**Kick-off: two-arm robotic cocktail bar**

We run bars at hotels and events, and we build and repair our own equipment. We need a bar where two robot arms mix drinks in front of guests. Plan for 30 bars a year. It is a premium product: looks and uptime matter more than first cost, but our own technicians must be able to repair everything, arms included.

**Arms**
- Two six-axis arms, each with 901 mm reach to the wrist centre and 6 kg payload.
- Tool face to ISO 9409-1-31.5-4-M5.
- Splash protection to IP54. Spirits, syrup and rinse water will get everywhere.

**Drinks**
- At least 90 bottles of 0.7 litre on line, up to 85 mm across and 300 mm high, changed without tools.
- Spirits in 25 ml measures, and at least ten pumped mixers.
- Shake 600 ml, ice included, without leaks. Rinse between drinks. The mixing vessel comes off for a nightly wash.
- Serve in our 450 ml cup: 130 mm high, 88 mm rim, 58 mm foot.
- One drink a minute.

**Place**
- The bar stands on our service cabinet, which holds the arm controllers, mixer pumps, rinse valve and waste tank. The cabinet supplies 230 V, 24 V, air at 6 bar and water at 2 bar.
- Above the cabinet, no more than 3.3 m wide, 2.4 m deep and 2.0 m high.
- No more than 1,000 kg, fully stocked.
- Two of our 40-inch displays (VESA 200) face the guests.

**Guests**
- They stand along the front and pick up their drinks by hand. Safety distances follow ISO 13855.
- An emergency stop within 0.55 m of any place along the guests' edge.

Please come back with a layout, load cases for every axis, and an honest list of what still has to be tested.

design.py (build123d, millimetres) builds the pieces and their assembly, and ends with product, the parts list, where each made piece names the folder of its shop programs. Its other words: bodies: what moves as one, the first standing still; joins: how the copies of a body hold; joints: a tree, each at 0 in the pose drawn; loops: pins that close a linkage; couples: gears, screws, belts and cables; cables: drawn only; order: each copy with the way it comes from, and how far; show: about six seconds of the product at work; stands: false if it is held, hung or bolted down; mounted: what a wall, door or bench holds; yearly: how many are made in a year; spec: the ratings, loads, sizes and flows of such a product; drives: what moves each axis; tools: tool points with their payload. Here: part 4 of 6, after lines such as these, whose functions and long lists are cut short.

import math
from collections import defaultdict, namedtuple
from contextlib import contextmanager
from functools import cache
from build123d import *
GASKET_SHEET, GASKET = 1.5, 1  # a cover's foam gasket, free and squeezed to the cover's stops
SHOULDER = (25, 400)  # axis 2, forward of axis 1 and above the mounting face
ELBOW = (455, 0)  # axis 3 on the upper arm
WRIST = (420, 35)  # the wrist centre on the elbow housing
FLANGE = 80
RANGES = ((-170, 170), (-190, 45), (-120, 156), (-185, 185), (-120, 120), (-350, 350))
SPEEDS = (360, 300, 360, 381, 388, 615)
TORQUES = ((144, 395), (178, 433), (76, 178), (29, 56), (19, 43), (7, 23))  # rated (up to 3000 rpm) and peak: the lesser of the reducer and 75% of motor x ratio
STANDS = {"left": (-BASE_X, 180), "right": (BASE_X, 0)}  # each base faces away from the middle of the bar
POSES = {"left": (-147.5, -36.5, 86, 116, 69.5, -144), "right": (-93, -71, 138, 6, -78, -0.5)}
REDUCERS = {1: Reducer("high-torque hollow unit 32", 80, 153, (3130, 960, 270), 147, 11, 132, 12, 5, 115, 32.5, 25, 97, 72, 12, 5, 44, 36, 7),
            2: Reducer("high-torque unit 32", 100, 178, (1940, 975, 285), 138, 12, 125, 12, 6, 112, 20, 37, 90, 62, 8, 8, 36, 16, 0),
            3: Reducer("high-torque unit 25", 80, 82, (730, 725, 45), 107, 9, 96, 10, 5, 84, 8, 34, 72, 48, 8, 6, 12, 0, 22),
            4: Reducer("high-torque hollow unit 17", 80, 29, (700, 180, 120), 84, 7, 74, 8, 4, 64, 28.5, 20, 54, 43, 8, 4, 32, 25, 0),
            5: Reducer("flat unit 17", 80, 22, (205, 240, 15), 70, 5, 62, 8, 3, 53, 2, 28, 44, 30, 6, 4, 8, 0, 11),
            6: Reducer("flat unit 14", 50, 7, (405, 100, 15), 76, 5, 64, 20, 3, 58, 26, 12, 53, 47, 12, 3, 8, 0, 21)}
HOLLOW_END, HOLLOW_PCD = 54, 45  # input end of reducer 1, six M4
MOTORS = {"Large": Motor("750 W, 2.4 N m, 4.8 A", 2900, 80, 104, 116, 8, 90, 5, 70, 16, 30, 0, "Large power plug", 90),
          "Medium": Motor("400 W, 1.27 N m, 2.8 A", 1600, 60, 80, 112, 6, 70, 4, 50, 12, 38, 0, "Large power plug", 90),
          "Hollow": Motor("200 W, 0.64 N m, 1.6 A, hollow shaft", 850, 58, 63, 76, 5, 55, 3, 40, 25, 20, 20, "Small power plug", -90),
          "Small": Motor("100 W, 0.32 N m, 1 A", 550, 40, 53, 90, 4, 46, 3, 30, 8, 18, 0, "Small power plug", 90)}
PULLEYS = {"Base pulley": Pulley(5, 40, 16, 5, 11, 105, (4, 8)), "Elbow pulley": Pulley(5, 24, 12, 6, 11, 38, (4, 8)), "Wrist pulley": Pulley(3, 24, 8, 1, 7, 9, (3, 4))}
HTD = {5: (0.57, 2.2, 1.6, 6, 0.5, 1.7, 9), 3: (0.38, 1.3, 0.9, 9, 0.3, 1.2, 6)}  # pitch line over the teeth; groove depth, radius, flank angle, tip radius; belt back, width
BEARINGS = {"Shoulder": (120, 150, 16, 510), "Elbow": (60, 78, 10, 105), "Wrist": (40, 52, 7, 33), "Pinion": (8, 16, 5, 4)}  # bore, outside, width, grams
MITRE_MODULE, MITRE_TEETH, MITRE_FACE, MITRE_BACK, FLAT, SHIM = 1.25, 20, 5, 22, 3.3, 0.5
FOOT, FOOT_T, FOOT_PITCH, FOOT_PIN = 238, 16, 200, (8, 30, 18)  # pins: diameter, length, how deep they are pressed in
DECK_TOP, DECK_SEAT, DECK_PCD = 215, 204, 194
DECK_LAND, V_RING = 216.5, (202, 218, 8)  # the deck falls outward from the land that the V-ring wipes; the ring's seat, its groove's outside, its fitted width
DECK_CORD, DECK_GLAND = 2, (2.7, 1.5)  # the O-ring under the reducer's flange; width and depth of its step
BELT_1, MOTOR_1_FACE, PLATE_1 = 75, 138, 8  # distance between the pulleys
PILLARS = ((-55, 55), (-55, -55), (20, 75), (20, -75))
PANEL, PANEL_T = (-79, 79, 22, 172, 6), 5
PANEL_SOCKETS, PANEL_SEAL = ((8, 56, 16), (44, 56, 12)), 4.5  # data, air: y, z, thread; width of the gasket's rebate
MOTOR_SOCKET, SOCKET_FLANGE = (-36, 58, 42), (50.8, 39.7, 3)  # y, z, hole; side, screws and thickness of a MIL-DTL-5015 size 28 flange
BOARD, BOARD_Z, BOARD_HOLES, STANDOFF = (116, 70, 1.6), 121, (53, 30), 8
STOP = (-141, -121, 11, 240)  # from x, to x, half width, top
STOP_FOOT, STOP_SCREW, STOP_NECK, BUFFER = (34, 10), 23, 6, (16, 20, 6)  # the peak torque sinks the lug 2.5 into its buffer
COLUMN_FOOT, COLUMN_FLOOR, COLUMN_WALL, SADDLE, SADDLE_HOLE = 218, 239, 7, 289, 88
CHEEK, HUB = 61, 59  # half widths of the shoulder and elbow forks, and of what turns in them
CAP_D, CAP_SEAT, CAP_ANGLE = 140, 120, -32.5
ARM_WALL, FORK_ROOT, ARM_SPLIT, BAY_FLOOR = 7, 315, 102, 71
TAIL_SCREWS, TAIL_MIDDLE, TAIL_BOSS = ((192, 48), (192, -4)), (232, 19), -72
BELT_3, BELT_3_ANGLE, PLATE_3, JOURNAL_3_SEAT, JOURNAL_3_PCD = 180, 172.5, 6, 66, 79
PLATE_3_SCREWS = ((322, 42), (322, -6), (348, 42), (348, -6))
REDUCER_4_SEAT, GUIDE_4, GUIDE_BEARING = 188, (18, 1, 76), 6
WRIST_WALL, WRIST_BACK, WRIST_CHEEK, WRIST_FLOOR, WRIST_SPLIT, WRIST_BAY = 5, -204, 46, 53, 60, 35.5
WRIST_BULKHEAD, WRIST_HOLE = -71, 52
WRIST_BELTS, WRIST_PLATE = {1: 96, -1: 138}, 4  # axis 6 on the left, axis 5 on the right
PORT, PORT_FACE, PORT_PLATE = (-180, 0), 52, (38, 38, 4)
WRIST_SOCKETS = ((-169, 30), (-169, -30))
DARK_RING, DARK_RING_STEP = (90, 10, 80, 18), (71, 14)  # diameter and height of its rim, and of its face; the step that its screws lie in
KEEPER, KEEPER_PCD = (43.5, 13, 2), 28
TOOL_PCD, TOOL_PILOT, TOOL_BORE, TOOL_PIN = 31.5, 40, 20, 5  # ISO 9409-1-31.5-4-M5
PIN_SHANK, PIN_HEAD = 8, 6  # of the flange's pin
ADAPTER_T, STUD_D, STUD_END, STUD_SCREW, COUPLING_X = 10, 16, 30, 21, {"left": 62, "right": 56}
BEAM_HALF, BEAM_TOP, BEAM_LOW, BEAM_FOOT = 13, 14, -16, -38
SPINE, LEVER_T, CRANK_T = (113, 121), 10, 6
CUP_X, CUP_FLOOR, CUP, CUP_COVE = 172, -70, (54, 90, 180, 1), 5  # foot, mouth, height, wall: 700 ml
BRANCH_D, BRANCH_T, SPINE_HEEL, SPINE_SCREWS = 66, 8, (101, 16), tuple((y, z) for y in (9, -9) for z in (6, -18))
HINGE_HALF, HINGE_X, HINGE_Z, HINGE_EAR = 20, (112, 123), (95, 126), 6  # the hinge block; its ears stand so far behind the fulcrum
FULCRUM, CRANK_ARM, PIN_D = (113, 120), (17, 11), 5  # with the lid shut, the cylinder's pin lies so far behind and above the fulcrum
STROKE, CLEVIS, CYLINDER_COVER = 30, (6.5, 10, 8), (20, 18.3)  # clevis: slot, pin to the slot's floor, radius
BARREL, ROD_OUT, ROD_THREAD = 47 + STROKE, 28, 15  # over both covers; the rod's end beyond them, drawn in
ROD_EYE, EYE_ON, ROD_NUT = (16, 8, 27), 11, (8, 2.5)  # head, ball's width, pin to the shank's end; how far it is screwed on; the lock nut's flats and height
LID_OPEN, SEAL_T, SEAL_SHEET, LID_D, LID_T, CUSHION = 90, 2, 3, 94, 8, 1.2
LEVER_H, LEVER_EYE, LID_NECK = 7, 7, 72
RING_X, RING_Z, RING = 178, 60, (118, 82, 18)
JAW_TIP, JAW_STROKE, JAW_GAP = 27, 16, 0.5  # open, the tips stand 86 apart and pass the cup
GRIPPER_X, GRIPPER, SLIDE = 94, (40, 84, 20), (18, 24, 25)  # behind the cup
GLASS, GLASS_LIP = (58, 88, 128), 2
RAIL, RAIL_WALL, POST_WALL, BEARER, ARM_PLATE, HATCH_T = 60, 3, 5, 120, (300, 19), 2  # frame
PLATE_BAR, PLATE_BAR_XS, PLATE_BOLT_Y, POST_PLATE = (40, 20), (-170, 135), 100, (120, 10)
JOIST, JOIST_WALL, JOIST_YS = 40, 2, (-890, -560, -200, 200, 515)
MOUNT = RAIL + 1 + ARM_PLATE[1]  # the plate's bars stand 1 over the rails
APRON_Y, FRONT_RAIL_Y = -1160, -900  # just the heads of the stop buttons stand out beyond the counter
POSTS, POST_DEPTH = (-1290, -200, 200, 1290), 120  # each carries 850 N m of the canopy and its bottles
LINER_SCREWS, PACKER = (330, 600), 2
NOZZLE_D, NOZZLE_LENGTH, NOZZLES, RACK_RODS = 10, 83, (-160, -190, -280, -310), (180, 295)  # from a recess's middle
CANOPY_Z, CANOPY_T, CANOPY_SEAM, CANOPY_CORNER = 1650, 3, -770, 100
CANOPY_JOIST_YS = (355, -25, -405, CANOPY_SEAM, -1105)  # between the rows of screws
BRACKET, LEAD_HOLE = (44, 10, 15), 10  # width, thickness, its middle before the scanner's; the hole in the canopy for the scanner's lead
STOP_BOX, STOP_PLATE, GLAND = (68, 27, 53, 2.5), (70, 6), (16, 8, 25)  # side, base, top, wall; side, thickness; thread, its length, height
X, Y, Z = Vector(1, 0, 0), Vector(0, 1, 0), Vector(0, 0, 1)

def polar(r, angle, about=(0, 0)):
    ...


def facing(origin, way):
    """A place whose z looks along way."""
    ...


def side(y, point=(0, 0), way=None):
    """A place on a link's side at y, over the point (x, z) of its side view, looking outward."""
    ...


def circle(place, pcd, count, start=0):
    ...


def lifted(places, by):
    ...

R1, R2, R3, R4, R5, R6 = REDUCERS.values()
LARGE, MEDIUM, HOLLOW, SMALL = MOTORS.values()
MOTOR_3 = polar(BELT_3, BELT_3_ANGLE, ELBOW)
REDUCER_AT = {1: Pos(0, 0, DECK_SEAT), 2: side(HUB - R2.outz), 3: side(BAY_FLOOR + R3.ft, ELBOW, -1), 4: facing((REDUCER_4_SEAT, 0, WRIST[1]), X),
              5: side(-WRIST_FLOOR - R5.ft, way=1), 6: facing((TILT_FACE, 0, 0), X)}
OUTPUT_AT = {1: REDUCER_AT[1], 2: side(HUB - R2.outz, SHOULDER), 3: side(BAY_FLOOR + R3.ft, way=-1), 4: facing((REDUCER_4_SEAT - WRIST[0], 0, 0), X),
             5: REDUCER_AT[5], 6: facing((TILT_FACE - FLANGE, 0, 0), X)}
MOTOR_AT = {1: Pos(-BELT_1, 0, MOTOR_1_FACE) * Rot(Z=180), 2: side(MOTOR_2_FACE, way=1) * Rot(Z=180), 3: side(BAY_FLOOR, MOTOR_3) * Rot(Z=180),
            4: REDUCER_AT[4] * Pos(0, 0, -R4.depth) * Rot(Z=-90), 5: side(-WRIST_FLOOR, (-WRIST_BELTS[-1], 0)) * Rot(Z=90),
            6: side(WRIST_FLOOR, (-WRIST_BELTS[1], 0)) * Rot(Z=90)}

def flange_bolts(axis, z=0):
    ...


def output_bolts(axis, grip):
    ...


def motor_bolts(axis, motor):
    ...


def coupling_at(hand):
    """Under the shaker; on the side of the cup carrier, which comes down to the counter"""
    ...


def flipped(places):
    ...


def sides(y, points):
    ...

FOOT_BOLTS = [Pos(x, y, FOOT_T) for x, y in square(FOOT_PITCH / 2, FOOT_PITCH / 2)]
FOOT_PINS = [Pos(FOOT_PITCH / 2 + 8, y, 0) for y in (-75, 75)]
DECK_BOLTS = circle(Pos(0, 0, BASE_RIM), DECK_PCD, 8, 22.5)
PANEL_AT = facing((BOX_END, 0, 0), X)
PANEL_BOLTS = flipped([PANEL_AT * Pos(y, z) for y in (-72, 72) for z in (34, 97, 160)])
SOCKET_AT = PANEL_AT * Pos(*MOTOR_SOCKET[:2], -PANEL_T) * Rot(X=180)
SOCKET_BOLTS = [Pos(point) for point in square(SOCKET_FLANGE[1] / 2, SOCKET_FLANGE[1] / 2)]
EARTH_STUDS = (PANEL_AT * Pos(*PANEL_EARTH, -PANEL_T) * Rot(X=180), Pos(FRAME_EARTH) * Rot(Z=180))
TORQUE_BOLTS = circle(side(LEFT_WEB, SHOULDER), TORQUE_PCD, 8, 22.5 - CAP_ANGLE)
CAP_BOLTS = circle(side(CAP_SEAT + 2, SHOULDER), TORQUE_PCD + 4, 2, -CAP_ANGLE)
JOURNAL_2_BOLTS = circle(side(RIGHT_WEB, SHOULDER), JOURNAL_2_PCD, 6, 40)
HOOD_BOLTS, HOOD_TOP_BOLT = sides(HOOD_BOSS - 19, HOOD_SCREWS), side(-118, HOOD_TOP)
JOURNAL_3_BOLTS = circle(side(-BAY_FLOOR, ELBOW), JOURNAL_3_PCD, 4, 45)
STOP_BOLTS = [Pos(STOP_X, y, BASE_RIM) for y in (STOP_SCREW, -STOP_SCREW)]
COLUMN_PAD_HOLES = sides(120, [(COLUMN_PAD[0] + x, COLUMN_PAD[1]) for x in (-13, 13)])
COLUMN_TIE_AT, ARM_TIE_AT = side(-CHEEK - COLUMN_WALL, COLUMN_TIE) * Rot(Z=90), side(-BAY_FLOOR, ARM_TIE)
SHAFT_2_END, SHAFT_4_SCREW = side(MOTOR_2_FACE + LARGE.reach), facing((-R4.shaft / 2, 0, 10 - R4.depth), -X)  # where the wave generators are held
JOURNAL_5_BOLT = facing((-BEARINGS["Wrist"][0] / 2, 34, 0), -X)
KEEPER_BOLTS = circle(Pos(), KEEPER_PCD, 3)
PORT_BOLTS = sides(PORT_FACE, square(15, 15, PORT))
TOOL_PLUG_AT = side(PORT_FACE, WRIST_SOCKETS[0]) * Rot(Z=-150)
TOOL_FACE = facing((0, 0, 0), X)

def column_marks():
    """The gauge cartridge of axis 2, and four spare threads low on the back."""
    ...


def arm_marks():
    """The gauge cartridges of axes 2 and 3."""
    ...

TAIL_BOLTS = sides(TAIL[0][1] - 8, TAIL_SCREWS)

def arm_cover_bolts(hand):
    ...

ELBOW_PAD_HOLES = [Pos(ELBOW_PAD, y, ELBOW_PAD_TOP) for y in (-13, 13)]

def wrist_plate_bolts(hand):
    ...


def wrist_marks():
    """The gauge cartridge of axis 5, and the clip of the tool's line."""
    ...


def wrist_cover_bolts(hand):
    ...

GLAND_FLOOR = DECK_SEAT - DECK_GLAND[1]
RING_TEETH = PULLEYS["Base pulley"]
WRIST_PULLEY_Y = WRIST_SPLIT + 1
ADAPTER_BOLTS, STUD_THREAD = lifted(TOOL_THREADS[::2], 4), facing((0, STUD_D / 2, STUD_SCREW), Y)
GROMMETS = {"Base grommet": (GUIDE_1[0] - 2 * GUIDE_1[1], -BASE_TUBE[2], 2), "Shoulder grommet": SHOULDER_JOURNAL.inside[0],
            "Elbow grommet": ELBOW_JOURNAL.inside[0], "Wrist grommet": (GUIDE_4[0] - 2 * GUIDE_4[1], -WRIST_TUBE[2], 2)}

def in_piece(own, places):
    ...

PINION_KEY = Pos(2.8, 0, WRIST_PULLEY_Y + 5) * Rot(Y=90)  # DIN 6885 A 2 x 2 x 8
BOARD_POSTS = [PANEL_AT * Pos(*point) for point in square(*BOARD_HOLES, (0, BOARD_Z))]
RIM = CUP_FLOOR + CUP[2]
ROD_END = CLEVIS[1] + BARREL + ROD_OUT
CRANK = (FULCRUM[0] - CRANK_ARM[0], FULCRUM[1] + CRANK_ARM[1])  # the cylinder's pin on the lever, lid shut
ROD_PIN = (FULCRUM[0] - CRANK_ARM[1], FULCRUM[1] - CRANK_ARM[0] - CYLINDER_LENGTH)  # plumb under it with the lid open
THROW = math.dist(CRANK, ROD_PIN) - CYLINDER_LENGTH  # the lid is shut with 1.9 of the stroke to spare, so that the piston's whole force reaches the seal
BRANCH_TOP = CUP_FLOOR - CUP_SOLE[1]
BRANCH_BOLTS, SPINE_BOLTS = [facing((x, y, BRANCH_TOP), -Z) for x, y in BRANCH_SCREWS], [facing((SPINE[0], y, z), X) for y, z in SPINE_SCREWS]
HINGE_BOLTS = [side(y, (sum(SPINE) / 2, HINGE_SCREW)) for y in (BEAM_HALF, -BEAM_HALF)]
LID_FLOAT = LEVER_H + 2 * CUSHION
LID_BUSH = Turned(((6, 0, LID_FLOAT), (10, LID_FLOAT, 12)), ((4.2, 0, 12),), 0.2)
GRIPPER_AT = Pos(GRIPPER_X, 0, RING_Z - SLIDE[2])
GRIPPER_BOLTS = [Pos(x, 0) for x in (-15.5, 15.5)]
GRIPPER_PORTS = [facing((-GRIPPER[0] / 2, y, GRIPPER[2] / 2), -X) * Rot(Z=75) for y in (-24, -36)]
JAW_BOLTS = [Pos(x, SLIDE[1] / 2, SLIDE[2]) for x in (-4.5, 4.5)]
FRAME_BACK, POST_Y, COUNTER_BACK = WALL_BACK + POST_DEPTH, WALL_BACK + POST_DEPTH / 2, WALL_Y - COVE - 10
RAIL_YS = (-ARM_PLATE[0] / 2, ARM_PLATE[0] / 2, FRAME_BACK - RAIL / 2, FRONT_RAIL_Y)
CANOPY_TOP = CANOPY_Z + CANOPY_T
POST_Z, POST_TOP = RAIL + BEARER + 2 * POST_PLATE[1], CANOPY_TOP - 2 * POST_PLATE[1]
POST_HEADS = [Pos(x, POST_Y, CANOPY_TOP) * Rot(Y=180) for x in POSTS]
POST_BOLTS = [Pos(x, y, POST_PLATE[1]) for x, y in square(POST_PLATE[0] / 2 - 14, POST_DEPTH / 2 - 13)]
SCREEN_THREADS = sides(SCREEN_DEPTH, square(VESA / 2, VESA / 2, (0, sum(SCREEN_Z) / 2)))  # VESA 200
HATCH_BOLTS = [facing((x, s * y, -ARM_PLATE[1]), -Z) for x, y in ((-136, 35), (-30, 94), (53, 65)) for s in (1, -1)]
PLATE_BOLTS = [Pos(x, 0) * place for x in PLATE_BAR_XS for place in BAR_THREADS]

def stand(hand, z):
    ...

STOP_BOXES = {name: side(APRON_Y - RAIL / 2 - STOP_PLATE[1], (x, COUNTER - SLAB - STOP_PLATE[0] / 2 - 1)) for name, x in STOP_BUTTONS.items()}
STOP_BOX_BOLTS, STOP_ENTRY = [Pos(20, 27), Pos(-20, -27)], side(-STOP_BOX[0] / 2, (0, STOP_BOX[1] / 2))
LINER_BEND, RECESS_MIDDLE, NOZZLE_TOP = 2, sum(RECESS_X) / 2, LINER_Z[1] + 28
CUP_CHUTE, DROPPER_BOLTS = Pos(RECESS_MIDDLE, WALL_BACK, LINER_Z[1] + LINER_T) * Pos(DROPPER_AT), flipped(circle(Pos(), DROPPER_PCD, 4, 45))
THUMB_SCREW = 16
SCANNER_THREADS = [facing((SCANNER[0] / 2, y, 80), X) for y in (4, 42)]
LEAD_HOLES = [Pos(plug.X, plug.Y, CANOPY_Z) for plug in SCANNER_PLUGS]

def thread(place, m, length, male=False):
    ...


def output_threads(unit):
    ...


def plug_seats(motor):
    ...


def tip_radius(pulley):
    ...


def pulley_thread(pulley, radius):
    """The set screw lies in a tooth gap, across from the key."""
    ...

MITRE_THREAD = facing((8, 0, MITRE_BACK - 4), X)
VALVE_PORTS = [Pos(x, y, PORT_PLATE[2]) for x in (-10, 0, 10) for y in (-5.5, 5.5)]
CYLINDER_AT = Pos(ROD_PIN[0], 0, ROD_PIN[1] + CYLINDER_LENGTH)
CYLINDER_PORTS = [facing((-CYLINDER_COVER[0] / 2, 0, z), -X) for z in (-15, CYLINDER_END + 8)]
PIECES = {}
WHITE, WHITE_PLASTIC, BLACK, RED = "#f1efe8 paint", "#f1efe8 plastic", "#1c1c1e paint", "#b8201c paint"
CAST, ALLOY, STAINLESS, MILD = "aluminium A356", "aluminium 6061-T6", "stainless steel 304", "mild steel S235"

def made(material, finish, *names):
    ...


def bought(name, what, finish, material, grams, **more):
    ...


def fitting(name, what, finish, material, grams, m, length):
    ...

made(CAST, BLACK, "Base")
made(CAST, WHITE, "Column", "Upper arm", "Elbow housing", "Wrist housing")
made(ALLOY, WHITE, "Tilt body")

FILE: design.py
made(ALLOY, BLACK, "Wrist ring")
made(ALLOY, "black anodised aluminium", "Base deck")
made("PA12", WHITE, "Column cover", "Shoulder cap", "Belt cover", "Cable cover", "Left wrist cover", "Right wrist cover")
# Both foams are closed-cell sponge: NBR for the gaskets, food-grade silicone for the lid
made("foam", "#b9b8b0 rubber", "Column gasket", "Cap gasket", "Belt cover gasket", "Cable cover gasket", "Tail gasket", "Left wrist gasket", "Right wrist gasket", "Ledge gasket")
made("foam", "black rubber", "Panel gasket", "Plinth collar")
made("foam", "white rubber", "Lid seal")
made("rubber NBR", "black rubber", "Stop buffer")  # 90 Shore A
made(ALLOY, "aluminium", "Pillar", "Ring pulley", "Bearing spacer", "Pulley spacer", "Connector plate",
     "Shaker beam", "Shaker branch", "Carrier strut")
made(ALLOY, "aluminium", "Bottle clamp", "Base guide bush", "Wrist guide bush", "Base guide tube", "Wrist guide tube")
made("steel C45", "blackened steel", "Torque flange", "Shoulder journal", "Elbow journal", "Wrist journal", "Pinion shaft")
made("stainless steel 303", "stainless steel", "Tool flange", "Tool adapter", "Lid bush")
made("stainless steel 316", "stainless steel", "Shaker cup", "Cup sole")
made(MILD, "zinc steel", "Base motor plate", "Elbow motor plate", "Wrist motor plate", "Stop block", "Bearing keeper", "Base hatch", "Screen rail")
made("FR4", "green plastic", "Resolver board")
made(ALLOY, RED, "Lid lever", "Hinge block", "Shaker spine")
made("copolyester", "clear", "Cup jaw")
made("acetal (POM)", WHITE_PLASTIC, "Lid")
made(MILD, WHITE, "Frame rail", "Bearer", "Wall post", "Arm plate", "Canopy", "Canopy front", "Joist", "Plate bar", "Post pad", "Post foot", "Scanner bracket", "Stop plate")
made("acrylic", WHITE, "Counter", "Counter front", "Wall", "Kerb")
made("acrylic", WHITE_PLASTIC, "Nose rib", "Tail rib")
made("ABS", WHITE_PLASTIC, "Plinth screwed half", "Plinth fixed half")
made(STAINLESS, "stainless steel", "Recess liner", "Left ceiling", "Right ceiling", "Recess floor", "Nozzle", "Long nozzle", "Nozzle rail", "Drain", "Rack rod", "Rack bar",
     "Recess stile", "Bottle hanger")
made(STAINLESS, BLACK, "Niche liner", "Niche ceiling", "Niche floor")
made("ABS", "black plastic", "Rack end")

for axis, unit in REDUCERS.items():
    what = f"strain wave reducer, {unit.kind}, {unit.ratio} to 1, {unit.rated} N m, with crossed roller bearing"
    bought(f"Reducer {axis} housing", what, "steel", "steel", unit.grams[0])
    bought(f"Reducer {axis} seal", what, "black rubber", "rubber NBR", unit.outd ** 2 / 1800)
    bought(f"Reducer {axis} output", what, "steel", "steel", unit.grams[1], threads=[thread(p, unit.om, 2 * unit.om + 1.5) for p in output_threads(unit)])
    bought(f"Wave generator {axis}", what, "steel", "steel", unit.grams[2])
PIECES["Wave generator 1"]["threads"] = [thread(p, 4, 6) for p in circle(facing((0, 0, -R1.depth - R1.stub), -Z), HOLLOW_PCD, 6)]
PIECES["Wave generator 4"]["threads"] = [thread(SHAFT_4_SCREW, 3, (R4.shaft - R4.bore) / 2)]
PIECES["Reducer 4 housing"]["threads"] = [thread(p, HOLLOW.m, 8) for p in in_piece(REDUCER_AT[4], motor_bolts(4, HOLLOW))]
for size, motor in MOTORS.items():
    what = f"AC servo motor {motor.side} frame, {motor.kind}, 3000 rpm rated and 6000 at most, with 24 V brake and resolver"
    for part, finish, share in (("stator", "black paint", 0.58), ("rotor", "steel", 0.22), ("brake", "dark grey paint", 0.18), ("resolver", "black plastic", 0.02)):
        bought(f"{size} {part}", what, finish, "steel", share * motor.grams)
PIECES["Large rotor"]["threads"] = [thread(Pos(0, 0, LARGE.reach), 5, 12.5)]
for name, pulley in PULLEYS.items():
    r = tip_radius(pulley)
    for piece, kind in [(name, "flanged")] + [(f"{name} plain", "without flanges")] * (pulley is not RING_TEETH):  # a belt slides on over the plain one
        bought(piece, f"timing pulley HTD {pulley.pitch}M, {pulley.teeth} teeth, {kind}, keyed bore {pulley.bore}", "aluminium", "aluminium", pulley.grams,
               threads=[thread(pulley_thread(pulley, r), pulley.screw[0], r - pulley.bore / 2)])
BELTS = {1: ("Base pulley", BELT_1), 3: ("Elbow pulley", BELT_3), 5: ("Wrist pulley", WRIST_BELTS[-1]), 6: ("Wrist pulley", WRIST_BELTS[1])}
for axis, (name, centres) in BELTS.items():
    pitch, teeth, *_ = PULLEYS[name]
    length, (*_, back, width) = 2 * centres + pitch * teeth, HTD[pitch]
    bought(f"Belt {axis}", f"timing belt HTD {length}-{pitch}M-{width}", "black rubber", "rubber CR", length * back * width / 400)
for size in ("Shoulder", "Elbow", "Wrist"):
    d, outside, width, grams = BEARINGS[size]
    for ring, share in (("inner", 0.35), ("outer", 0.65)):
        bought(f"{size} bearing {ring} ring", f"thin section bearing {d} x {outside} x {width}, radial, sealed", "steel", "steel", share * grams)
for name, standard in {"Pinion bearing inner ring": "BEARING 688", "Pinion bearing outer ring": "BEARING 688", "Foot dowel": "ISO2338 8x30",
                       "E-clip": "DIN6799 4", "Lid cushion": "ORING 6x1.5", "Deck O-ring": f"ORING {R1.body}x{DECK_CORD}", "Rod nut": "ISO4035 M5"}.items():
    PIECES[name] = {"bought": standard}
for name in ("E-clip", "Rod nut"):  # they are rinsed with the shaker
    PIECES[name].update(finish="stainless steel", material="stainless steel")
bought("Foot diamond pin", "diamond locating pin 8 x 30, hardened and ground, shank r6 x 18, head d6", "steel", "steel", 10)
bought("Tool dowel", f"diamond locating pin {TOOL_PIN} x {PIN_SHANK + PIN_HEAD}, hardened and ground, shank r6 x {PIN_SHANK}, head d6", "steel", "steel", 2)
bought("Mitre gear", f"mitre bevel gear, module {MITRE_MODULE}, {MITRE_TEETH} teeth, hardened, bore 8", "steel", "steel", 24, threads=[thread(MITRE_THREAD, 3, 4)])
bought("Pinion key", "parallel key DIN 6885 A 2 x 2 x 8", "steel", "steel", 0.3)
bought("Gear shim", f"shim ring 8 x 14 x {SHIM}, steel, DIN 988", "steel", "steel", 0.4)
bought("Large power plug", "keyed latching plug, 2 x 3 poles at 5.7 pitch, 600 V 20 A", "black plastic", "PA6", 9)
bought("Small power plug", "keyed latching plug, 6 poles at 3 pitch, 600 V 5 A", "black plastic", "PA6", 4)

bought("Resolver plug", "keyed latching signal plug, 7 poles at 2 pitch", "black plastic", "PA6", 3)
bought("Guide bearing", f"polymer plain bush {GUIDE_4[0]} x {HOLLOW.bore} x {GUIDE_BEARING}", "white plastic", "acetal (POM)", 0.5)
bought("Column V-ring", "V-ring axial lip seal VL-200, for seats of 195 to 210, greased", "black rubber", "rubber NBR", 26)
bought("Saddle plug", f"beaded blanking plug with head, for a hole of {SADDLE_HOLE}", "#f1efe8 rubber", "rubber NBR", 30)
bought("Wrist plug", f"beaded blanking plug for a hole of {WRIST_HOLE}", "#f1efe8 rubber", "rubber NBR", 11)
bought("Valve block", "manifold of three 5/2 solenoid valves, 24 V 1 W", "aluminium", "aluminium", 95, threads=[thread(p, 5, 6) for p in VALVE_PORTS])
bought("Standoff", "hexagon standoff M3 x 8, male and female", "brass", "brass", 1.5, threads=[thread(Pos(), 3, PANEL_T, True), thread(Pos(0, 0, STANDOFF), 3, 6)])
bought("Motor socket", "sealed flange socket MIL-DTL-5015 size 28, 37 poles, 500 V, 13 A lasting", "nickel", "aluminium", 110)
fitting("Data socket", "circular panel socket M16, 17 poles", "nickel", "brass", 40, 16, PANEL_T)
fitting("Air inlet", "push-in bulkhead fitting M12 x 1", "nickel", "brass", 18, 12, PANEL_T)
fitting("Wrist socket", "circular panel socket M12 with screw cap", "nickel", "brass", 22, 12, 8)
fitting("Tool plug", "two-way air socket M12 with angled plug", "black plastic", "PA6", 25, 12, 8)
fitting("Air port", "push-in fitting M5 with blanking pin", "nickel", "brass", 3, 5, 4)
fitting("Throttle elbow", "push-in elbow M5 with throttle", "black plastic", "PA6", 4, 5, 4)
fitting("Line coupling", "two-way self-sealing air coupling M8, angled", "nickel", "brass", 22, 8, 7)
fitting("Gauge cartridge", "mastering gauge cartridge M8 with cap", "nickel", "brass", 12, 8, 6)
fitting("Capped cartridge", "mastering gauge cartridge M8 with white dust cap", WHITE_PLASTIC, "brass", 12, 8, 6)
fitting("Line clip", "cable guide eye with M5 stud", "black plastic", "PA6", 4, 5, 6)
fitting("Loom tie", "cable tie on a stand-off mount with M4 stud", "black plastic", "PA6", 2, 4, 6)
for name, (d, low, high) in GROMMETS.items():
    bought(name, f"grommet sleeve {d} x {high - low}, lipped at both ends", "black rubber", "TPU", d * (high - low) / 600)
bought("Earth terminal", "bare crimp ring terminal M5, 4-6 mm2", "tin", "copper, tinned", 1.4)
for name, length in (("Lever bush", LEVER_T), ("Crank bush", CRANK_T)):
    bought(name, f"polymer plain bush {PIN_D} x {LEVER_EYE} x {length}, food grade", "white plastic", "acetal (POM)", 0.03 * length)
for name, grip in (("Lever pin", CYLINDER_COVER[1]), ("Rod pin", 2 * BEAM_HALF), ("Hinge pin", 2 * HINGE_HALF)):
    bought(name, f"grooved clevis pin {PIN_D} x {grip}", "stainless steel", "stainless steel", grip / 5)
AIR_CYLINDER = f"miniature air cylinder CJ2D16-{STROKE}, bore 16, stroke {STROKE}, double acting, double clevis, rod M5"
bought("Cylinder body", AIR_CYLINDER, "stainless steel", "stainless steel", 62, threads=[thread(p, 5, 5) for p in CYLINDER_PORTS])
bought("Cylinder rod", AIR_CYLINDER, "stainless steel", "stainless steel", 15, threads=[thread(Pos(0, 0, ROD_THREAD - ROD_END), 5, ROD_THREAD, True)])
bought("Rod eye", "rod end PHS5, female M5, bore 5, lined", "stainless steel", "stainless steel", 16, threads=[thread(Pos(0, 0, ROD_EYE[2]), 5, EYE_ON + 3)])
AIR_GRIPPER = f"flat parallel gripper with twin air cylinder, rack and pinion, bore 12, stroke {2 * JAW_STROKE}, double acting, 48 N"
bought("Gripper body", AIR_GRIPPER, "aluminium", "aluminium", 150, threads=[thread(p, 5, 5) for p in GRIPPER_PORTS])
bought("Gripper slide", AIR_GRIPPER, "stainless steel", "stainless steel", 60, threads=[thread(p, 4, 9) for p in JAW_BOLTS])
bought("Serving glass", "drinking cup, 450 ml", "clear", "PET", 18, prop=True)
bought("Bottle", "spirit bottle, 0.7 litre, full", "#3b3324 glass", "glass", 1150, prop=True)
bought("Screen", "open-frame LCD display, 40 inch, 230 V 60 W, fused", "#4b5056 plastic", "glass", 6500, threads=[thread(p, 6, 10) for p in SCREEN_THREADS])
bought("Canopy grommet", f"grommet sleeve {LEAD_HOLE} x {CANOPY_T}, lipped at both ends", "black rubber", "TPU", 0.2)
MEASURE = "spirit measure 25 ml, with push bar, seals, air vent and return spring"
bought("Metering valve", MEASURE, "black plastic", "PP", 110)
bought("Valve plunger", MEASURE, "black plastic", "PP", 10)
fitting("Thumb screw", f"knurled thumb screw M5 x {THUMB_SCREW}, with collar, head 20 x 11.5", "stainless steel", "stainless steel 303", 16.2, 5, THUMB_SCREW)
bought("Hose elbow", f"push-in elbow for {NOZZLE_D} mm tube, with collets and O-rings, food grade, 10 bar", "grey plastic", "acetal (POM)", 14)
bought("Liner packer", f"packing washer 5.3 x 20 x {PACKER}, or as the gap needs", "stainless steel", STAINLESS, 4.6)
bought("Spray head", f"full-cone spray nozzle, 3 l/min at 2 bar, push-in for {NOZZLE_D} mm tube", "black plastic", "acetal (POM)", 7)
bought("Cup dropper", "vending cup dropper with stack tube, for rims of 88, 24 V 6 W", "grey plastic", "ABS", 650,  # its motor and scrolls aren't drawn
       threads=[thread(p, 4, 12) for p in DROPPER_BOLTS])
LASER_SCANNER = "safety laser scanner, 270 degrees, field 3 m, resolution 30 mm, response 60 ms, two switching outputs, 24 V 6 W"
STOP_STATION = "emergency stop button in a box 68 x 68, latching, two NC contacts, 24 V 3 A"
bought("Scanner body", LASER_SCANNER, "#e8c010 paint", "aluminium", 1000, threads=[thread(p, 5, 10) for p in SCANNER_THREADS])
bought("Scanner head", LASER_SCANNER, "black plastic", "PC", 200)
bought("Stop box", STOP_STATION, "grey plastic", "ABS", 71, threads=[thread(STOP_ENTRY, *GLAND[:2])])
fitting("Cable gland", "slim nylon gland M16 x 1.5 for a 6 mm lead, IP68", "grey plastic", "PA6", 7, *GLAND[:2])
bought("Stop box lid", STOP_STATION, "yellow plastic", "ABS", 54)
bought("Stop button", STOP_STATION, "red plastic", "PA6", 14)


# ---------------------------------------------------------------- putting it together
PLACES, BODIES, BENCHES = defaultdict(list), {"frame": []}, [[]]
JOINS, JOINTS, COUPLES, LOOPS, DRIVES, TOOLS = [], [], [], [], [], []
ORDER = BENCHES[0]


class Body:
    """What moves as one, with the frame that its pieces are drawn in."""

    def __init__(self, name, frame):
        self.name, self.frame = name, frame

    def point(self, *point):
        return (self.frame * Pos(*point)).position

    def way(self, way):
        return self.point(way) - self.frame.position

    def copy(self, piece, place=Location()):
        PLACES[piece].append(self.frame * place)
        BODIES.setdefault(self.name, []).append(f"{piece}-{len(PLACES[piece])}")
        return BODIES[self.name][-1]

    def put(self, piece, place, way, travel, *joins):
        """One copy, from a way in this body's frame; joins are (other copy, kind)."""
        copy = self.copy(piece, place)
        step([copy], self.way(way), travel)
        JOINS.extend([copy, *join] for join in joins)
        return copy

    def insert(self, piece, places, travel, *joins, then=()):
        """Copies that go in along their own axes; then: the rest of their way out."""
        ways = defaultdict(list)
        for place in places:
            ways[rounded(self.way(axis_of(place)))].append(self.copy(piece, place))
        for way, copies in ways.items():
            step(copies, way, travel, *then)
            JOINS.extend([copy, *join] for copy in copies for join in joins)
        return sum(ways.values(), [])

    def screws(self, m, length, places, grip=0, travel=0, wet=False, then=()):
        """Every screw is set with medium threadlocker, or a nylon patch where it meets plastics or comes out daily. Where drinks splash they are stainless."""
        name = f"{'Stainless screw' if wet else 'Screw'} M{m}x{length}"
        PIECES[name] = {"bought": f"ISO4762 M{m}x{length}", **({"finish": "stainless steel", "material": "stainless steel 316"} if wet else {"finish": "zinc steel"})}
        self.insert(name, lifted(places, grip), travel or length + 10, then=then)

    def set_screws(self, m, length, places, travel=30):
        PIECES[f"Set screw M{m}x{length}"] = {"bought": f"ISO4026 M{m}x{length}", "finish": "blackened steel"}
        self.insert(f"Set screw M{m}x{length}", places, travel)

    def pulley(self, name, place, plain=False):
        """Slides onto its key, and is locked by its set screw."""
        size = PULLEYS[name]
        copy = self.insert(name + " plain" * plain, [place], 30)[0]
        self.set_screws(*size.screw, [place * pulley_thread(size, size.bore / 2 + size.screw[1])])
        return copy

    def mitre_gear(self, place):
        """Runs in grease, against a shoulder; the shim between them is chosen to set the backlash."""
        self.put("Gear shim", place * Pos(0, 0, MITRE_BACK), -axis_of(place), 20)
        copy = self.put("Mitre gear", place, -axis_of(place), 20)
        self.set_screws(3, 4, lifted([place * MITRE_THREAD], FLAT - 4))
        return copy

    def earth(self, place):
        self.insert("Earth terminal", [place], 10)
        self.screws(5, 6, [place], 1)

    def joint(self, name, moves, frame, at, axis, kind="hinge", **more):
        JOINTS.append({"name": name, "type": kind, "on": self.name, "moves": moves, "at": self.point(at), "axis": self.way(axis), **more})
        return Body(moves, frame)

    def shaft(self, name, place, axis):
        return self.joint(name, name, self.frame, place.position, axis)

    @contextmanager
    def group(self, name, *path):
        """What is built on a bench of its own, and then comes in along the path."""
        BENCHES.append([])
        yield
        ORDER.append({"group": name, "steps": BENCHES.pop()})
        BENCHES[-1].append({"put": ["@" + name], "path": [self.way(move) for move in path]})


def axis_of(place):
    return place.z_axis.direction


def rounded(data):
    if isinstance(data, dict):
        return {key: rounded(value) for key, value in data.items()}
    if isinstance(data, (list, tuple, Vector)):
        return tuple(rounded(value) for value in data)
    return round(data, 6) + 0 if isinstance(data, float) else data


def step(copies, way, travel, *then):
    moves = {"path": [Vector(way) * travel, *then]} if then else {"from": way, "travel": travel}
    BENCHES[-1].append({"put": copies, **moves} if BENCHES[-1] else {"put": copies})


def copies(piece, shape):
    return [place * shape for place in PLACES[piece]]


def fit_bearing(size, housing, shaft, place, travel):
    rings = [housing.copy(f"{size} bearing outer ring", place), Body(shaft.name, housing.frame).copy(f"{size} bearing inner ring", place)]
    step(rings, housing.way(axis_of(place)), travel)
    return rings

class Arm:
    LINKS = (("column", (0, 0, 0), Z), ("upper arm", (SHOULDER[0], 0, SHOULDER[1]), Y), ("elbow", (ELBOW[0], 0, ELBOW[1]), Y),
             ("wrist", (WRIST[0], 0, WRIST[1]), X), ("tilt", (0, 0, 0), Y), ("flange", (FLANGE, 0, 0), X))
    MOTOR_SIZES = {1: "Large", 2: "Large", 3: "Medium", 4: "Hollow", 5: "Small", 6: "Small"}

    def __init__(self, hand):
        self.hand, self.links = hand, [Body("frame", stand(hand, MOUNT))]
        self.inputs, self.rotors, self.generator, self.rotor, self.pulley = {}, {}, {}, {}, {}
        for n, ((name, at, axis), angle, limits) in enumerate(zip(self.LINKS, POSES[hand], RANGES), 1):
            on = self.links[-1]
            self.links.append(on.joint(f"{hand} A{n}", f"{hand} {name}", on.frame * Pos(at) * Rot(*(axis * angle)), REDUCER_AT[n].position if n in (1, 4) else at, axis,
                                       range=[limit - angle for limit in limits]))
            self.inputs[n] = self.housing(n).shaft(f"{hand} input {n}", REDUCER_AT[n], axis)
            self.rotors[n] = self.links[min(n - 1, 4)].shaft(f"{hand} rotor {n}", MOTOR_AT[n], Z if n == 1 else Y) if n in BELTS else self.inputs[n]
        self.base, self.column, self.upper, self.elbow, self.wrist, self.tilt, self.flange = self.links

    def housing(self, n):
        return self.links[2 if n == 2 else n - 1]

    def fit_reducer(self, n, way, travel, spin=0):
        housing, place = self.housing(n), REDUCER_AT[n]
        output = self.links[1 if n == 2 else n].copy(f"Reducer {n} output", OUTPUT_AT[n])
        self.generator[n] = self.inputs[n].copy(f"Wave generator {n}", place * Rot(Z=spin))
        step([housing.copy(f"Reducer {n} housing", place), housing.copy(f"Reducer {n} seal", place), output, self.generator[n]], housing.way(way), travel)
        COUPLES.append({"follows": f"{self.hand} input {n}", "drive": f"{self.hand} A{n}", "ratio": REDUCERS[n].ratio * (1 if n == 2 else -1),
                        "between": [self.generator[n], output], "unit": True})

    def fit_motor(self, n, screw, travel):
        size, place, body = self.MOTOR_SIZES[n], MOTOR_AT[n], self.housing(min(n, 5))
        motor, back = MOTORS[size], -axis_of(place)
        stator, brake, resolver = (body.copy(f"{size} {part}", place) for part in ("stator", "brake", "resolver"))
        self.rotor[n] = self.rotors[n].copy(f"{size} rotor", place)
        step([stator, self.rotor[n], brake, resolver], body.way(back), travel)
        body.screws(motor.m, screw, motor_bolts(n, motor), motor.flange, max(travel, motor.length + 20))
        for plug, seat in plug_seats(motor).items():
            body.put(plug, place * seat, back, travel / 2, (brake, "press"))  # its contacts grip all round; the latch isn't drawn
        DRIVES.append({"joint": f"{self.hand} A{n}", "by": [stator, self.rotor[n]], "rated": TORQUES[n - 1][0], "peak": TORQUES[n - 1][1],
                       "speed": SPEEDS[n - 1], "brake": True, **({"with": f"{self.hand} A5"} if n == 6 else {})})
        return resolver

    def fit_motor_pulley(self, n, height):
        self.pulley[n] = self.rotors[n].pulley(BELTS[n][0], MOTOR_AT[n] * Pos(0, 0, height))

    def fit_belt(self, n, place, shaft, pulley):
        belt = self.housing(min(n, 5)).copy(f"Belt {n}", place)
        BENCHES[-1].append({"put": [belt], "in_place": "wound"})  # endless: laid on with the motor slid in, then tensioned by the slots
        COUPLES.append({"follows": self.rotors[n].name, "drive": shaft.name, "between": [self.pulley[n], pulley], "belt": belt})

    def build_base(self, plate):
        base, input_end = self.base, Pos(0, 0, DECK_SEAT - R1.depth - R1.stub)
        for piece, place in zip(("Foot dowel", "Foot diamond pin"), lifted(FOOT_PINS, -FOOT_PIN[2])):
            base.insert(piece, [place], 30, (plate, "press"))
        with base.group(f"{self.hand} base", Z * 60):
            base.put("Base", Pos(), Z, 0)
            deck = base.put("Base deck", Pos(), Z, 20)
            base.screws(8, 30, DECK_BOLTS, 15)
            base.put("Deck O-ring", Pos(0, 0, (GLAND_FLOOR + DECK_SEAT) / 2), Z, 20)
            self.fit_reducer(1, Z, 70)
            base.screws(R1.m, 25, flange_bolts(1), R1.ft)
            ring = self.inputs[1].put("Ring pulley", input_end, -Z, 180)
            self.inputs[1].screws(4, 18, flipped(circle(input_end, HOLLOW_PCD, 6)), 13)
            step([base.copy("Pillar", Pos(x, y, MOTOR_1_FACE + PLATE_1)) for x, y in PILLARS], -Z, 200)
            with base.group(f"{self.hand} motor 1", Z * -180):
                base.put("Base motor plate", Pos(MOTOR_AT[1].position), Z, 0)
                self.fit_motor(1, 16, 50)
                self.fit_motor_pulley(1, PLATE_1 + 2)
            base.screws(6, 60, [facing((x, y, MOTOR_1_FACE), -Z) for x, y in PILLARS])
            self.fit_belt(1, input_end * Pos(0, 0, -5), self.inputs[1], ring)
            base.put("Panel gasket", PANEL_AT * Pos(0, 0, GASKET - GASKET_SHEET), -X, 10)
            with base.group(f"{self.hand} connectors", X * -40):
                base.put("Connector plate", PANEL_AT, X, 0)
                for piece, (y, z, _) in zip(("Data socket", "Air inlet"), PANEL_SOCKETS):
                    base.insert(piece, flipped([PANEL_AT * Pos(y, z, -PANEL_T)]), 15)
                base.insert("Motor socket", [SOCKET_AT], 15)
                base.screws(3, 8, [SOCKET_AT * place for place in SOCKET_BOLTS], SOCKET_FLANGE[2], 30)
                base.earth(EARTH_STUDS[0])
                base.insert("Standoff", BOARD_POSTS, 15)
                base.put("Resolver board", PANEL_AT * Pos(0, BOARD_Z, STANDOFF), X, 15)
                base.screws(3, 6, BOARD_POSTS, STANDOFF + BOARD[2])
            base.screws(4, 12, PANEL_BOLTS, PANEL_T)
            stop = base.put("Stop block", Pos(), Z, 50)
            base.screws(8, 25, STOP_BOLTS, STOP_FOOT[1])
            base.put("Plinth collar", Pos(0, 0, DECK_TOP), Z, 40, (deck, "glue"))
            base.insert("Stop buffer", [side(s * STOP_NECK, (STOP[1] - 9, STOP[3] - 12)) for s in (1, -1)], 15, (stop, "glue"))
        base.screws(10, 35, FOOT_BOLTS)
        base.earth(EARTH_STUDS[1])
        base.put("Base hatch", Pos(0, 0, -ARM_PLATE[1]), -Z, 55)
        base.screws(5, 10, HATCH_BOLTS, HATCH_T)

    def build_column(self):
        column = self.column
        with column.group(f"{self.hand} column", Z * 130):  # the bush is pressed in on the bench, where no bearing takes the force
            casting = self.column_casting = column.put("Column", Pos(), Z, 0)
            bush = column.put("Base guide bush", Pos(0, 0, COLUMN_FLOOR), Z, 270, (casting, "press"))
            tube = column.put("Base guide tube", Pos(0, 0, COLUMN_FLOOR + 2), -Z, 40, (bush, "glue"))
            column.put("Base grommet", Pos(0, 0, COLUMN_FLOOR + 2), -Z, 130, (tube, "snap"))
            column.put("Column V-ring", Pos(0, 0, DECK_LAND), -Z, 110, (casting, "press"))
        column.screws(R1.om, 20, output_bolts(1, 10))
        column.put("Saddle plug", Pos(0, 0, SADDLE), Z, 210, (casting, "snap"))

    def build_shoulder(self):
        column, upper = self.column, self.upper
        with column.group(f"{self.hand} upper arm", Z * 200):
            casting = upper.put("Upper arm", Pos(), Z, 0)
            upper.insert("Capped cartridge", arm_marks()[2:], 70)
            self.fit_reducer(2, Y, 80, 180)
            upper.screws(R2.m, 25, flange_bolts(2), R2.ft)
            outer, _ = fit_bearing("Shoulder", upper, column, side(BEARINGS["Shoulder"][2] - HUB), 30)
            JOINS.append([outer, casting, "glue"])
        column.put("Torque flange", side(0, SHOULDER, 1), Y, 90)
        column.screws(R2.om, 25, output_bolts(2, 10), travel=110)
        column.screws(6, 25, TORQUE_BOLTS, 10, 90)
        journal = column.put("Shoulder journal", side(0, SHOULDER, -1), -Y, 90)
        column.screws(4, 16, JOURNAL_2_BOLTS, 6, 80)
        column.put("Shoulder grommet", side(0, SHOULDER, -1), -Y, 90, (journal, "snap"))
        self.fit_motor(2, 20, 160)
        self.inputs[2].screws(5, 16, [SHAFT_2_END], 6, 130)

    def build_elbow(self):
        upper, elbow = self.upper, self.elbow
        with upper.group(f"{self.hand} elbow", Vector(*polar(300, -POSES[self.hand][2] / 2)).rotate(Axis.X, 90)):
            casting = elbow.put("Elbow housing", Pos(), Z, 0)
            outer, _ = fit_bearing("Elbow", elbow, upper, side(BEARINGS["Elbow"][2] - HUB), 30)
            JOINS.append([outer, casting, "glue"])
            # The loom starts here: on the bench it is plugged to motor 4 and threaded through its bore, and its other end is led in
            # through the housing's mouth and out at axis 3. From there it goes link by link; the other plugs' shells are clipped on last.
            with elbow.group(f"{self.hand} drive 4", X * 140):
                self.fit_reducer(4, X, 0, -90)
                resolver = self.fit_motor(4, 12, 40)
                self.inputs[4].set_screws(3, 3, lifted([REDUCER_AT[4] * Rot(Z=-90) * SHAFT_4_SCREW], -0.5))
                elbow.put("Guide bearing", MOTOR_AT[4] * Pos(0, 0, 2 - HOLLOW.length - GUIDE_BEARING), -X, 15, (resolver, "press"))  # holds the tube clear of the rotor
            elbow.screws(R4.m, 16, flange_bolts(4), R4.ft)
        self.fit_reducer(3, Y, 70)
        upper.screws(R3.m, 18, flipped(flange_bolts(3)), travel=70)
        elbow.screws(R3.om, 20, output_bolts(3, 10), travel=180)
        journal = upper.put("Elbow journal", side(0, ELBOW, -1), -Y, 70)
        upper.screws(4, 12, JOURNAL_3_BOLTS, 5)
        upper.put("Elbow grommet", side(0, ELBOW, -1), -Y, 70, (journal, "snap"))
        plate = upper.copy("Elbow motor plate", side(BAY_FLOOR + PLATE_3, MOTOR_3, -1))
        ORDER.append({"put": [plate], "path": [upper.way(X * 30), upper.way(Y * 50)]})
        upper.screws(4, 16, sides(BAY_FLOOR, PLATE_3_SCREWS), PLATE_3)
        self.fit_motor(3, 12, 230)
        self.fit_motor_pulley(3, R3.ft + R3.depth + 2)
        pulley = self.inputs[3].pulley("Elbow pulley", REDUCER_AT[3] * Rot(X=180) * Pos(0, 0, R3.depth + 2), plain=True)
        self.fit_belt(3, REDUCER_AT[3] * Pos(0, 0, -R3.depth - 14.5) * Rot(Z=BELT_3_ANGLE - 180), self.inputs[3], pulley)

    def build_wrist(self):
        wrist, tilt, crosswise = self.wrist, self.tilt, side(0, way=1)
        with wrist.group(f"{self.hand} wrist housing", X * 150):  # its bush too is pressed in on the bench
            casting = wrist.put("Wrist housing", Pos(), X, 0)
            bush = wrist.put("Wrist guide bush", facing((WRIST_BACK, 0, 0), X), X, 270, (casting, "press"))
            tube = wrist.put("Wrist guide tube", facing((WRIST_BACK + 1, 0, 0), X), -X, 20, (bush, "glue"))
            wrist.put("Wrist grommet", facing((WRIST_BACK + 1, 0, 0), X), -X, 160, (tube, "snap"))
        wrist.screws(R4.om, 16, output_bolts(4, 8), travel=290)
        wrist.put("Wrist plug", facing((WRIST_BULKHEAD + 5, 0, 0), X), X, 120, (casting, "snap"))
        for n, hand in ((5, -1), (6, 1)):
            with wrist.group(f"{self.hand} motor {n}", Y * hand * 110):
                wrist.put("Wrist motor plate", side(hand * WRIST_FLOOR, (-WRIST_BELTS[hand], 0)), Y, 0)
                self.fit_motor(n, 8, 30)
                self.fit_motor_pulley(n, WRIST_PULLEY_Y - WRIST_FLOOR)
            wrist.screws(3, 10, wrist_plate_bolts(hand), WRIST_PLATE)
        tilt.put("Tilt body", Pos(), X, 120)
        self.fit_reducer(5, -Y, 50)
        wrist.screws(R5.m, 12, flipped(flange_bolts(5)))
        tilt.screws(R5.om, 14, output_bolts(5, 6))
        with tilt.group(f"{self.hand} drive 6", X * 70):
            self.fit_reducer(6, X, 0)
            wheel = self.inputs[6].mitre_gear(TOOL_FACE)
        tilt.put("Wrist ring", REDUCER_AT[6], X, 25)
        tilt.screws(R6.m, 20, flange_bolts(6), DARK_RING_STEP[1])
        with self.flange.group(f"{self.hand} tool flange", X * 20):
            self.tool_flange = self.flange.put("Tool flange", TOOL_FACE, X, 0)
            self.flange.insert("Tool dowel", [TOOL_FACE * Pos(0, TOOL_PCD / 2, -PIN_SHANK)], 15, (self.tool_flange, "press"))
        self.flange.screws(R6.om, 10, output_bolts(6, 4))
        pinion = tilt.shaft(f"{self.hand} pinion", Pos(), Y)
        with tilt.group(f"{self.hand} pinion", Y * 70):  # a cartridge: all pressing is done on the bench, and one screw frees it to change the shim
            journal = tilt.put("Wrist journal", crosswise, Y, 0)
            outer, inner = fit_bearing("Wrist", wrist, tilt, side(WRIST_CHEEK), 40)
            JOINS.extend([[outer, casting, "glue"], [inner, journal, "press"]])
            with tilt.group(f"{self.hand} pinion shaft", Y * 60):
                shaft = pinion.put("Pinion shaft", crosswise, Y, 0)
                near = fit_bearing("Pinion", tilt, pinion, side(26), 50)
                tilt.put("Bearing spacer", side(31), Y, 45)
                far = fit_bearing("Pinion", tilt, pinion, side(WRIST_FLOOR - 5), 30)
                JOINS.extend([rings[1], shaft, "press"] for rings in (near, far))  # j5, drawn size on size
            gear = pinion.mitre_gear(crosswise)
        COUPLES.append({"follows": pinion.name, "drive": self.inputs[6].name, "ratio": -1, "between": [gear, wheel]})
        tilt.screws(4, 20, [JOURNAL_5_BOLT], 14, wet=True)
        tilt.put("Bearing keeper", side(WRIST_FLOOR), Y, 30)
        tilt.screws(3, 6, [side(WRIST_FLOOR) * place for place in KEEPER_BOLTS], KEEPER[2])
        pinion.put("Pulley spacer", side(WRIST_FLOOR), Y, 30)
        pinion.insert("Pinion key", [crosswise * PINION_KEY], 8, (shaft, "press"))  # keyway P9, drawn size on size
        pulley = pinion.pulley("Wrist pulley", side(WRIST_PULLEY_Y), plain=True)
        # Motor 6 also follows axis 5 turn for turn, to keep the flange still; its couple leaves that out
        self.fit_belt(6, side(WRIST_PULLEY_Y + 5.5), pinion, pulley)
        pulley = self.inputs[5].pulley("Wrist pulley", side(-WRIST_PULLEY_Y), plain=True)
        self.fit_belt(5, side(-WRIST_PULLEY_Y - 5.5), self.inputs[5], pulley)

    def close_up(self):
        column, upper, wrist = self.column, self.upper, self.wrist
        column.insert("Loom tie", [COLUMN_TIE_AT], 70)
        upper.insert("Loom tie", [ARM_TIE_AT], 50)
        # The loom is greased where it twists, and tied. Spare threads that go through a wall are blanked.
        column.set_screws(5, 6, lifted(COLUMN_PAD_HOLES, -1))
        column.set_screws(6, 6, lifted(column_marks()[1][1::2], -0.5))
        self.elbow.set_screws(5, 6, lifted(ELBOW_PAD_HOLES, -1))
        upper.put("Tail gasket", Pos(), -Y, 80)
        column.put("Ledge gasket", Pos(), -Y, 50, (self.column_casting, "glue"))
        column.put("Cap gasket", side(CAP_SEAT, SHOULDER), Y, 30)
        column.put("Shoulder cap", Pos(), Y, 60)
        column.screws(4, 45, CAP_BOLTS)
        for body, hand, seal, cover in ((column, -1, "Column gasket", "Column cover"), (upper, 1, "Belt cover gasket", "Belt cover"), (upper, -1, "Cable cover gasket", "Cable cover"),
                                        (wrist, 1, "Left wrist gasket", "Left wrist cover"), (wrist, -1, "Right wrist gasket", "Right wrist cover")):
            body.put(seal, Pos(), Y * hand, 50, *[(self.column_casting, "glue")] * (body is column))  # no screw passes the column's: it is self-adhesive
            body.put(cover, Pos(), Y * hand, 65)
        column.screws(5, 30, HOOD_BOLTS, travel=90)
        column.screws(4, 45, [HOOD_TOP_BOLT])
        upper.screws(4, 12, arm_cover_bolts(1) + arm_cover_bolts(-1), travel=40)
        upper.screws(4, 16, TAIL_BOLTS, travel=110)
        upper.screws(4, 30, [side(TAIL_BOSS, TAIL_MIDDLE)], 22)
        wrist.screws(3, 12, wrist_cover_bolts(1) + wrist_cover_bolts(-1))
        ports = side(PORT_FACE, PORT)
        wrist.put("Valve block", ports, Y, 55)
        wrist.screws(3, 10, PORT_BOLTS, PORT_PLATE[2])
        wrist.insert("Air port", [ports * place for place in VALVE_PORTS], 25)
        wrist.insert("Tool plug", [TOOL_PLUG_AT], 35)
        wrist.insert("Wrist socket", [side(PORT_FACE, WRIST_SOCKETS[1])], 35)
        wrist.insert("Line clip", wrist_marks()[1:], 15)
        for body, places in ((column, column_marks()[:1]), (upper, arm_marks()[:2]), (wrist, wrist_marks()[:1])):
            body.insert("Gauge cartridge", places, 70)

    def fit_tool(self, piece):
        flange = self.flange
        flange.put("Tool adapter", TOOL_FACE, X, 15)
        flange.screws(5, 12, [TOOL_FACE * place for place in ADAPTER_BOLTS], wet=True)
        flange.put(piece, Pos(), X, 25)
        flange.screws(5, 20, [facing((STUD_SCREW, 0, BEAM_LOW), -Z)], wet=True)
        flange.insert("Line coupling", [coupling_at(self.hand)], 15)
        TOOLS.append({"on": self.tool_flange, "at": flange.frame.position, "payload_kg": 6})

    def build_shaker(self):
        flange, pivot, foot = self.flange, Pos(FULCRUM[0], 0, FULCRUM[1]), Vector(ROD_PIN[0], 0, ROD_PIN[1])
        self.fit_tool("Shaker beam")
        lever = flange.joint("lid", "lid", flange.frame * pivot * Rot(Y=-LID_OPEN) * pivot.inverse(), pivot.position, Y)
        rod_ = flange.joint("cylinder swing", "cylinder rod", flange.frame, foot, Y)
        barrel = rod_.joint("lid cylinder", "cylinder", flange.frame, foot, Z, "slide", range=[0, THROW])
        head, eye = CYLINDER_AT, Pos(foot)
        with flange.group("cylinder", Z * 60):
            cylinder = [barrel.copy("Cylinder body", head), rod_.copy("Cylinder rod", head)]
            step(cylinder, Z, 0)
            rod_.put("Rod nut", eye * Pos(0, 0, ROD_EYE[2]), -Z, 20)
            rod_.put("Rod eye", eye, -Z, 20)
        flange.put("Shaker spine", Pos(), X, 20)
        flange.screws(4, 14, SPINE_BOLTS, SPINE[1] - SPINE[0], wet=True)
        flange.put("Shaker branch", Pos(), -Z, 20)
        flange.screws(4, 16, BRANCH_BOLTS, BRANCH_T, wet=True)
        flange.put("Hinge block", Pos(), X, 20)
        flange.screws(4, 14, HINGE_BOLTS, HINGE_HALF - BEAM_HALF, wet=True)
        floor = Pos(CUP_X, 0, BRANCH_TOP)
        with flange.group("tin", Z * 10, X * 90):
            tin = flange.put("Shaker cup", Pos(CUP_X, 0, CUP_FLOOR), Z, 0)
            flange.put("Cup sole", floor, -Z, 15, (tin, "braze"))
        flange.screws(6, 12, flipped([floor]), BRANCH_T, wet=True)  # with a nylon patch, and no threadlocker
        with flange.group("lid", Z * 40):
            seat = Pos(CUP_X, 0, RIM + SEAL_T)
            lid = lever.put("Lid", seat, Z, 0)
            lever.put("Lid seal", seat, -Z, 10, (lid, "snap"))
            lever.put("Lid cushion", seat * Pos(0, 0, LID_T + CUSHION / 2), Z, 10)
            arm = lever.put("Lid lever", Pos(), Z, 30)
            lever.put("Lid cushion", seat * Pos(0, 0, LID_T + LID_FLOAT - CUSHION / 2), Z, 10)
            lever.put("Lid bush", seat * Pos(0, 0, LID_T), Z, 20)
            lever.screws(4, 20, [seat], LID_T + LID_BUSH.outside[1][2], wet=True)
            for piece, length, point in (("Lever bush", LEVER_T, FULCRUM), ("Crank bush", CRANK_T, CRANK)):
                lever.insert(piece, [side(-length / 2, point, 1)], 15, (arm, "press"))
        barrel.insert("Throttle elbow", [head * place for place in CYLINDER_PORTS], 10)
        for body, piece, half, point in ((flange, "Hinge pin", HINGE_HALF, FULCRUM), (flange, "Rod pin", BEAM_HALF, ROD_PIN),
                                         (barrel, "Lever pin", CYLINDER_COVER[1] / 2, (head.position.X, head.position.Z))):
            body.put(piece, side(half, point), Y, 2 * half + 9)
            body.put("E-clip", side(-half - 0.12, point), -X, 8)
        LOOPS.append({"between": [barrel.name, lever.name], "at": flange.point(head.position), "axis": flange.way(Y)})
        DRIVES.append({"joint": "lid cylinder", "by": cylinder, "rated": 108, "peak": 121, "speed": 150})  # at 6 bar; the lever's 17 to 59 leaves 34 N on the lid

    def build_carrier(self):
        flange = self.flange
        self.fit_tool("Carrier strut")
        jaws = [flange.joint("jaws", "left jaw", flange.frame, GRIPPER_AT.position, Y, "slide", range=[0, JAW_STROKE]),
                flange.joint("right jaw", "right jaw", flange.frame, GRIPPER_AT.position, -Y, "slide", range=[0, JAW_STROKE])]
        body, slides = flange.copy("Gripper body", GRIPPER_AT), [jaw.copy("Gripper slide", GRIPPER_AT * Rot(Z=180 * k)) for k, jaw in enumerate(jaws)]
        step([body, *slides], flange.way(Z), 20)
        flange.screws(4, 30, [GRIPPER_AT * place for place in GRIPPER_BOLTS], GRIPPER[2], wet=True)
        flange.insert("Throttle elbow", [GRIPPER_AT * place for place in GRIPPER_PORTS], 10)
        for k, jaw in enumerate(jaws):
            jaw.put("Cup jaw", Pos(RING_X, 0, RING_Z + RING[2] / 2) * Rot(X=180 * k), Z, 20)
            jaw.screws(4, 25, [GRIPPER_AT * Rot(Z=180 * k) * place for place in JAW_BOLTS], RING[2], wet=True)
        COUPLES.append({"follows": "right jaw", "drive": "jaws", "ratio": 1, "between": slides[::-1], "unit": True})
        DRIVES.append({"joint": "jaws", "by": [body, slides[0]], "rated": 48, "peak": 58, "speed": 100})
        rim = Pos(RING_X, 0, RING_Z + RING[2])
        flange.joint("cup", "cup", flange.frame, rim.position, Z, "slide", range=[0, GLASS[2] + 5], loose=True).put("Serving glass", rim, Z, 135)


ROOM = Body("frame", Location())


def build_frame():
    """A frame under the counter and four posts, MIG-welded from tube. Each goes through a door on edge; they are bolted together, and clad, where the bar stands."""
    rails = [ROOM.copy("Frame rail", Pos(0, y, RAIL / 2)) for y in RAIL_YS]
    step(rails, Z, 0)
    ROOM.insert("Plate bar", [stand(hand, MOUNT - ARM_PLATE[1]) * Pos(x, 0) for hand in STANDS for x in PLATE_BAR_XS], 30, *((rail, "weld") for rail in rails[:2]))
    bearers = ROOM.insert("Bearer", [Pos(x, FRAME_BACK, RAIL + BEARER / 2) for x in POSTS], 30, *((rail, "weld") for rail in rails))
    apron = ROOM.put("Frame rail", Pos(0, APRON_Y, BEARER + RAIL / 2), -Y, 30, *((bearer, "weld") for bearer in bearers))  # under the edge that guests lean on
    ROOM.insert("Stop plate", STOP_BOXES.values(), 20, (apron, "weld"))
    for x, pair in ((-RECESS_MIDDLE, bearers[:2]), (RECESS_MIDDLE, bearers[2:])):
        ROOM.insert("Joist", [Pos(x, y, RAIL + BEARER - JOIST / 2) for y in JOIST_YS], 50, *((bearer, "weld") for bearer in pair))
    seats = [Pos(x, POST_Y, RAIL + BEARER) for x in POSTS]
    pads = ROOM.insert("Post pad", seats, 30)
    plates = ROOM.insert("Arm plate", [stand(hand, MOUNT) for hand in STANDS], 130)
    ROOM.screws(10, 35, [stand(hand, MOUNT) * place for hand in STANDS for place in PLATE_BOLTS])
    JOINS.extend([pad, bearer, "weld"] for pad, bearer in zip(pads, bearers))
    posts = []
    for k, (x, *ends) in enumerate(zip(POSTS, seats, POST_HEADS), 1):
        with ROOM.group(f"post {k}", Z * 30):
            posts.append(ROOM.put("Wall post", Pos(x, POST_Y, POST_Z), Z, 0))
            for end in lifted(ends, POST_PLATE[1]):
                ROOM.put("Post foot", end, -axis_of(end), 30, (posts[-1], "weld"))
    ROOM.screws(8, 20, [seat * place for seat in seats for place in POST_BOLTS], POST_PLATE[1])
    return rails, bearers, plates, posts


def build_canopy():
    """It is lifted onto the posts when the arms, which are lowered in from above, stand."""
    with ROOM.group("canopy", Z * 30):
        sheet = ROOM.put("Canopy", Pos(), Z, 0)
        arms = ROOM.insert("Bearer", [Pos(x, FRAME_BACK, CANOPY_TOP + BEARER / 2) for x in POSTS], 30, (sheet, "weld"))
        front = ROOM.put("Canopy front", Pos(), -Z, 30, *((arm, "weld") for arm in arms))
        for x, pair in ((-RECESS_MIDDLE, arms[:2]), (RECESS_MIDDLE, arms[2:])):
            joists = ROOM.insert("Joist", [Pos(x, y, CANOPY_TOP + JOIST / 2) for y in CANOPY_JOIST_YS], 130, *((arm, "weld") for arm in pair))
            JOINS.extend([joist, sheet if y > CANOPY_SEAM else front, "weld"] for joist, y in zip(joists, CANOPY_JOIST_YS))  # stitched
        pads = ROOM.insert("Post pad", POST_HEADS, 30)
    JOINS.extend([pad, arm, "weld"] for pad, arm in zip(pads, arms))
    ROOM.screws(8, 20, [head * place for head in POST_HEADS for place in POST_BOLTS], POST_PLATE[1])
    ROOM.insert("Canopy grommet", LEAD_HOLES, 20, (front, "snap"))
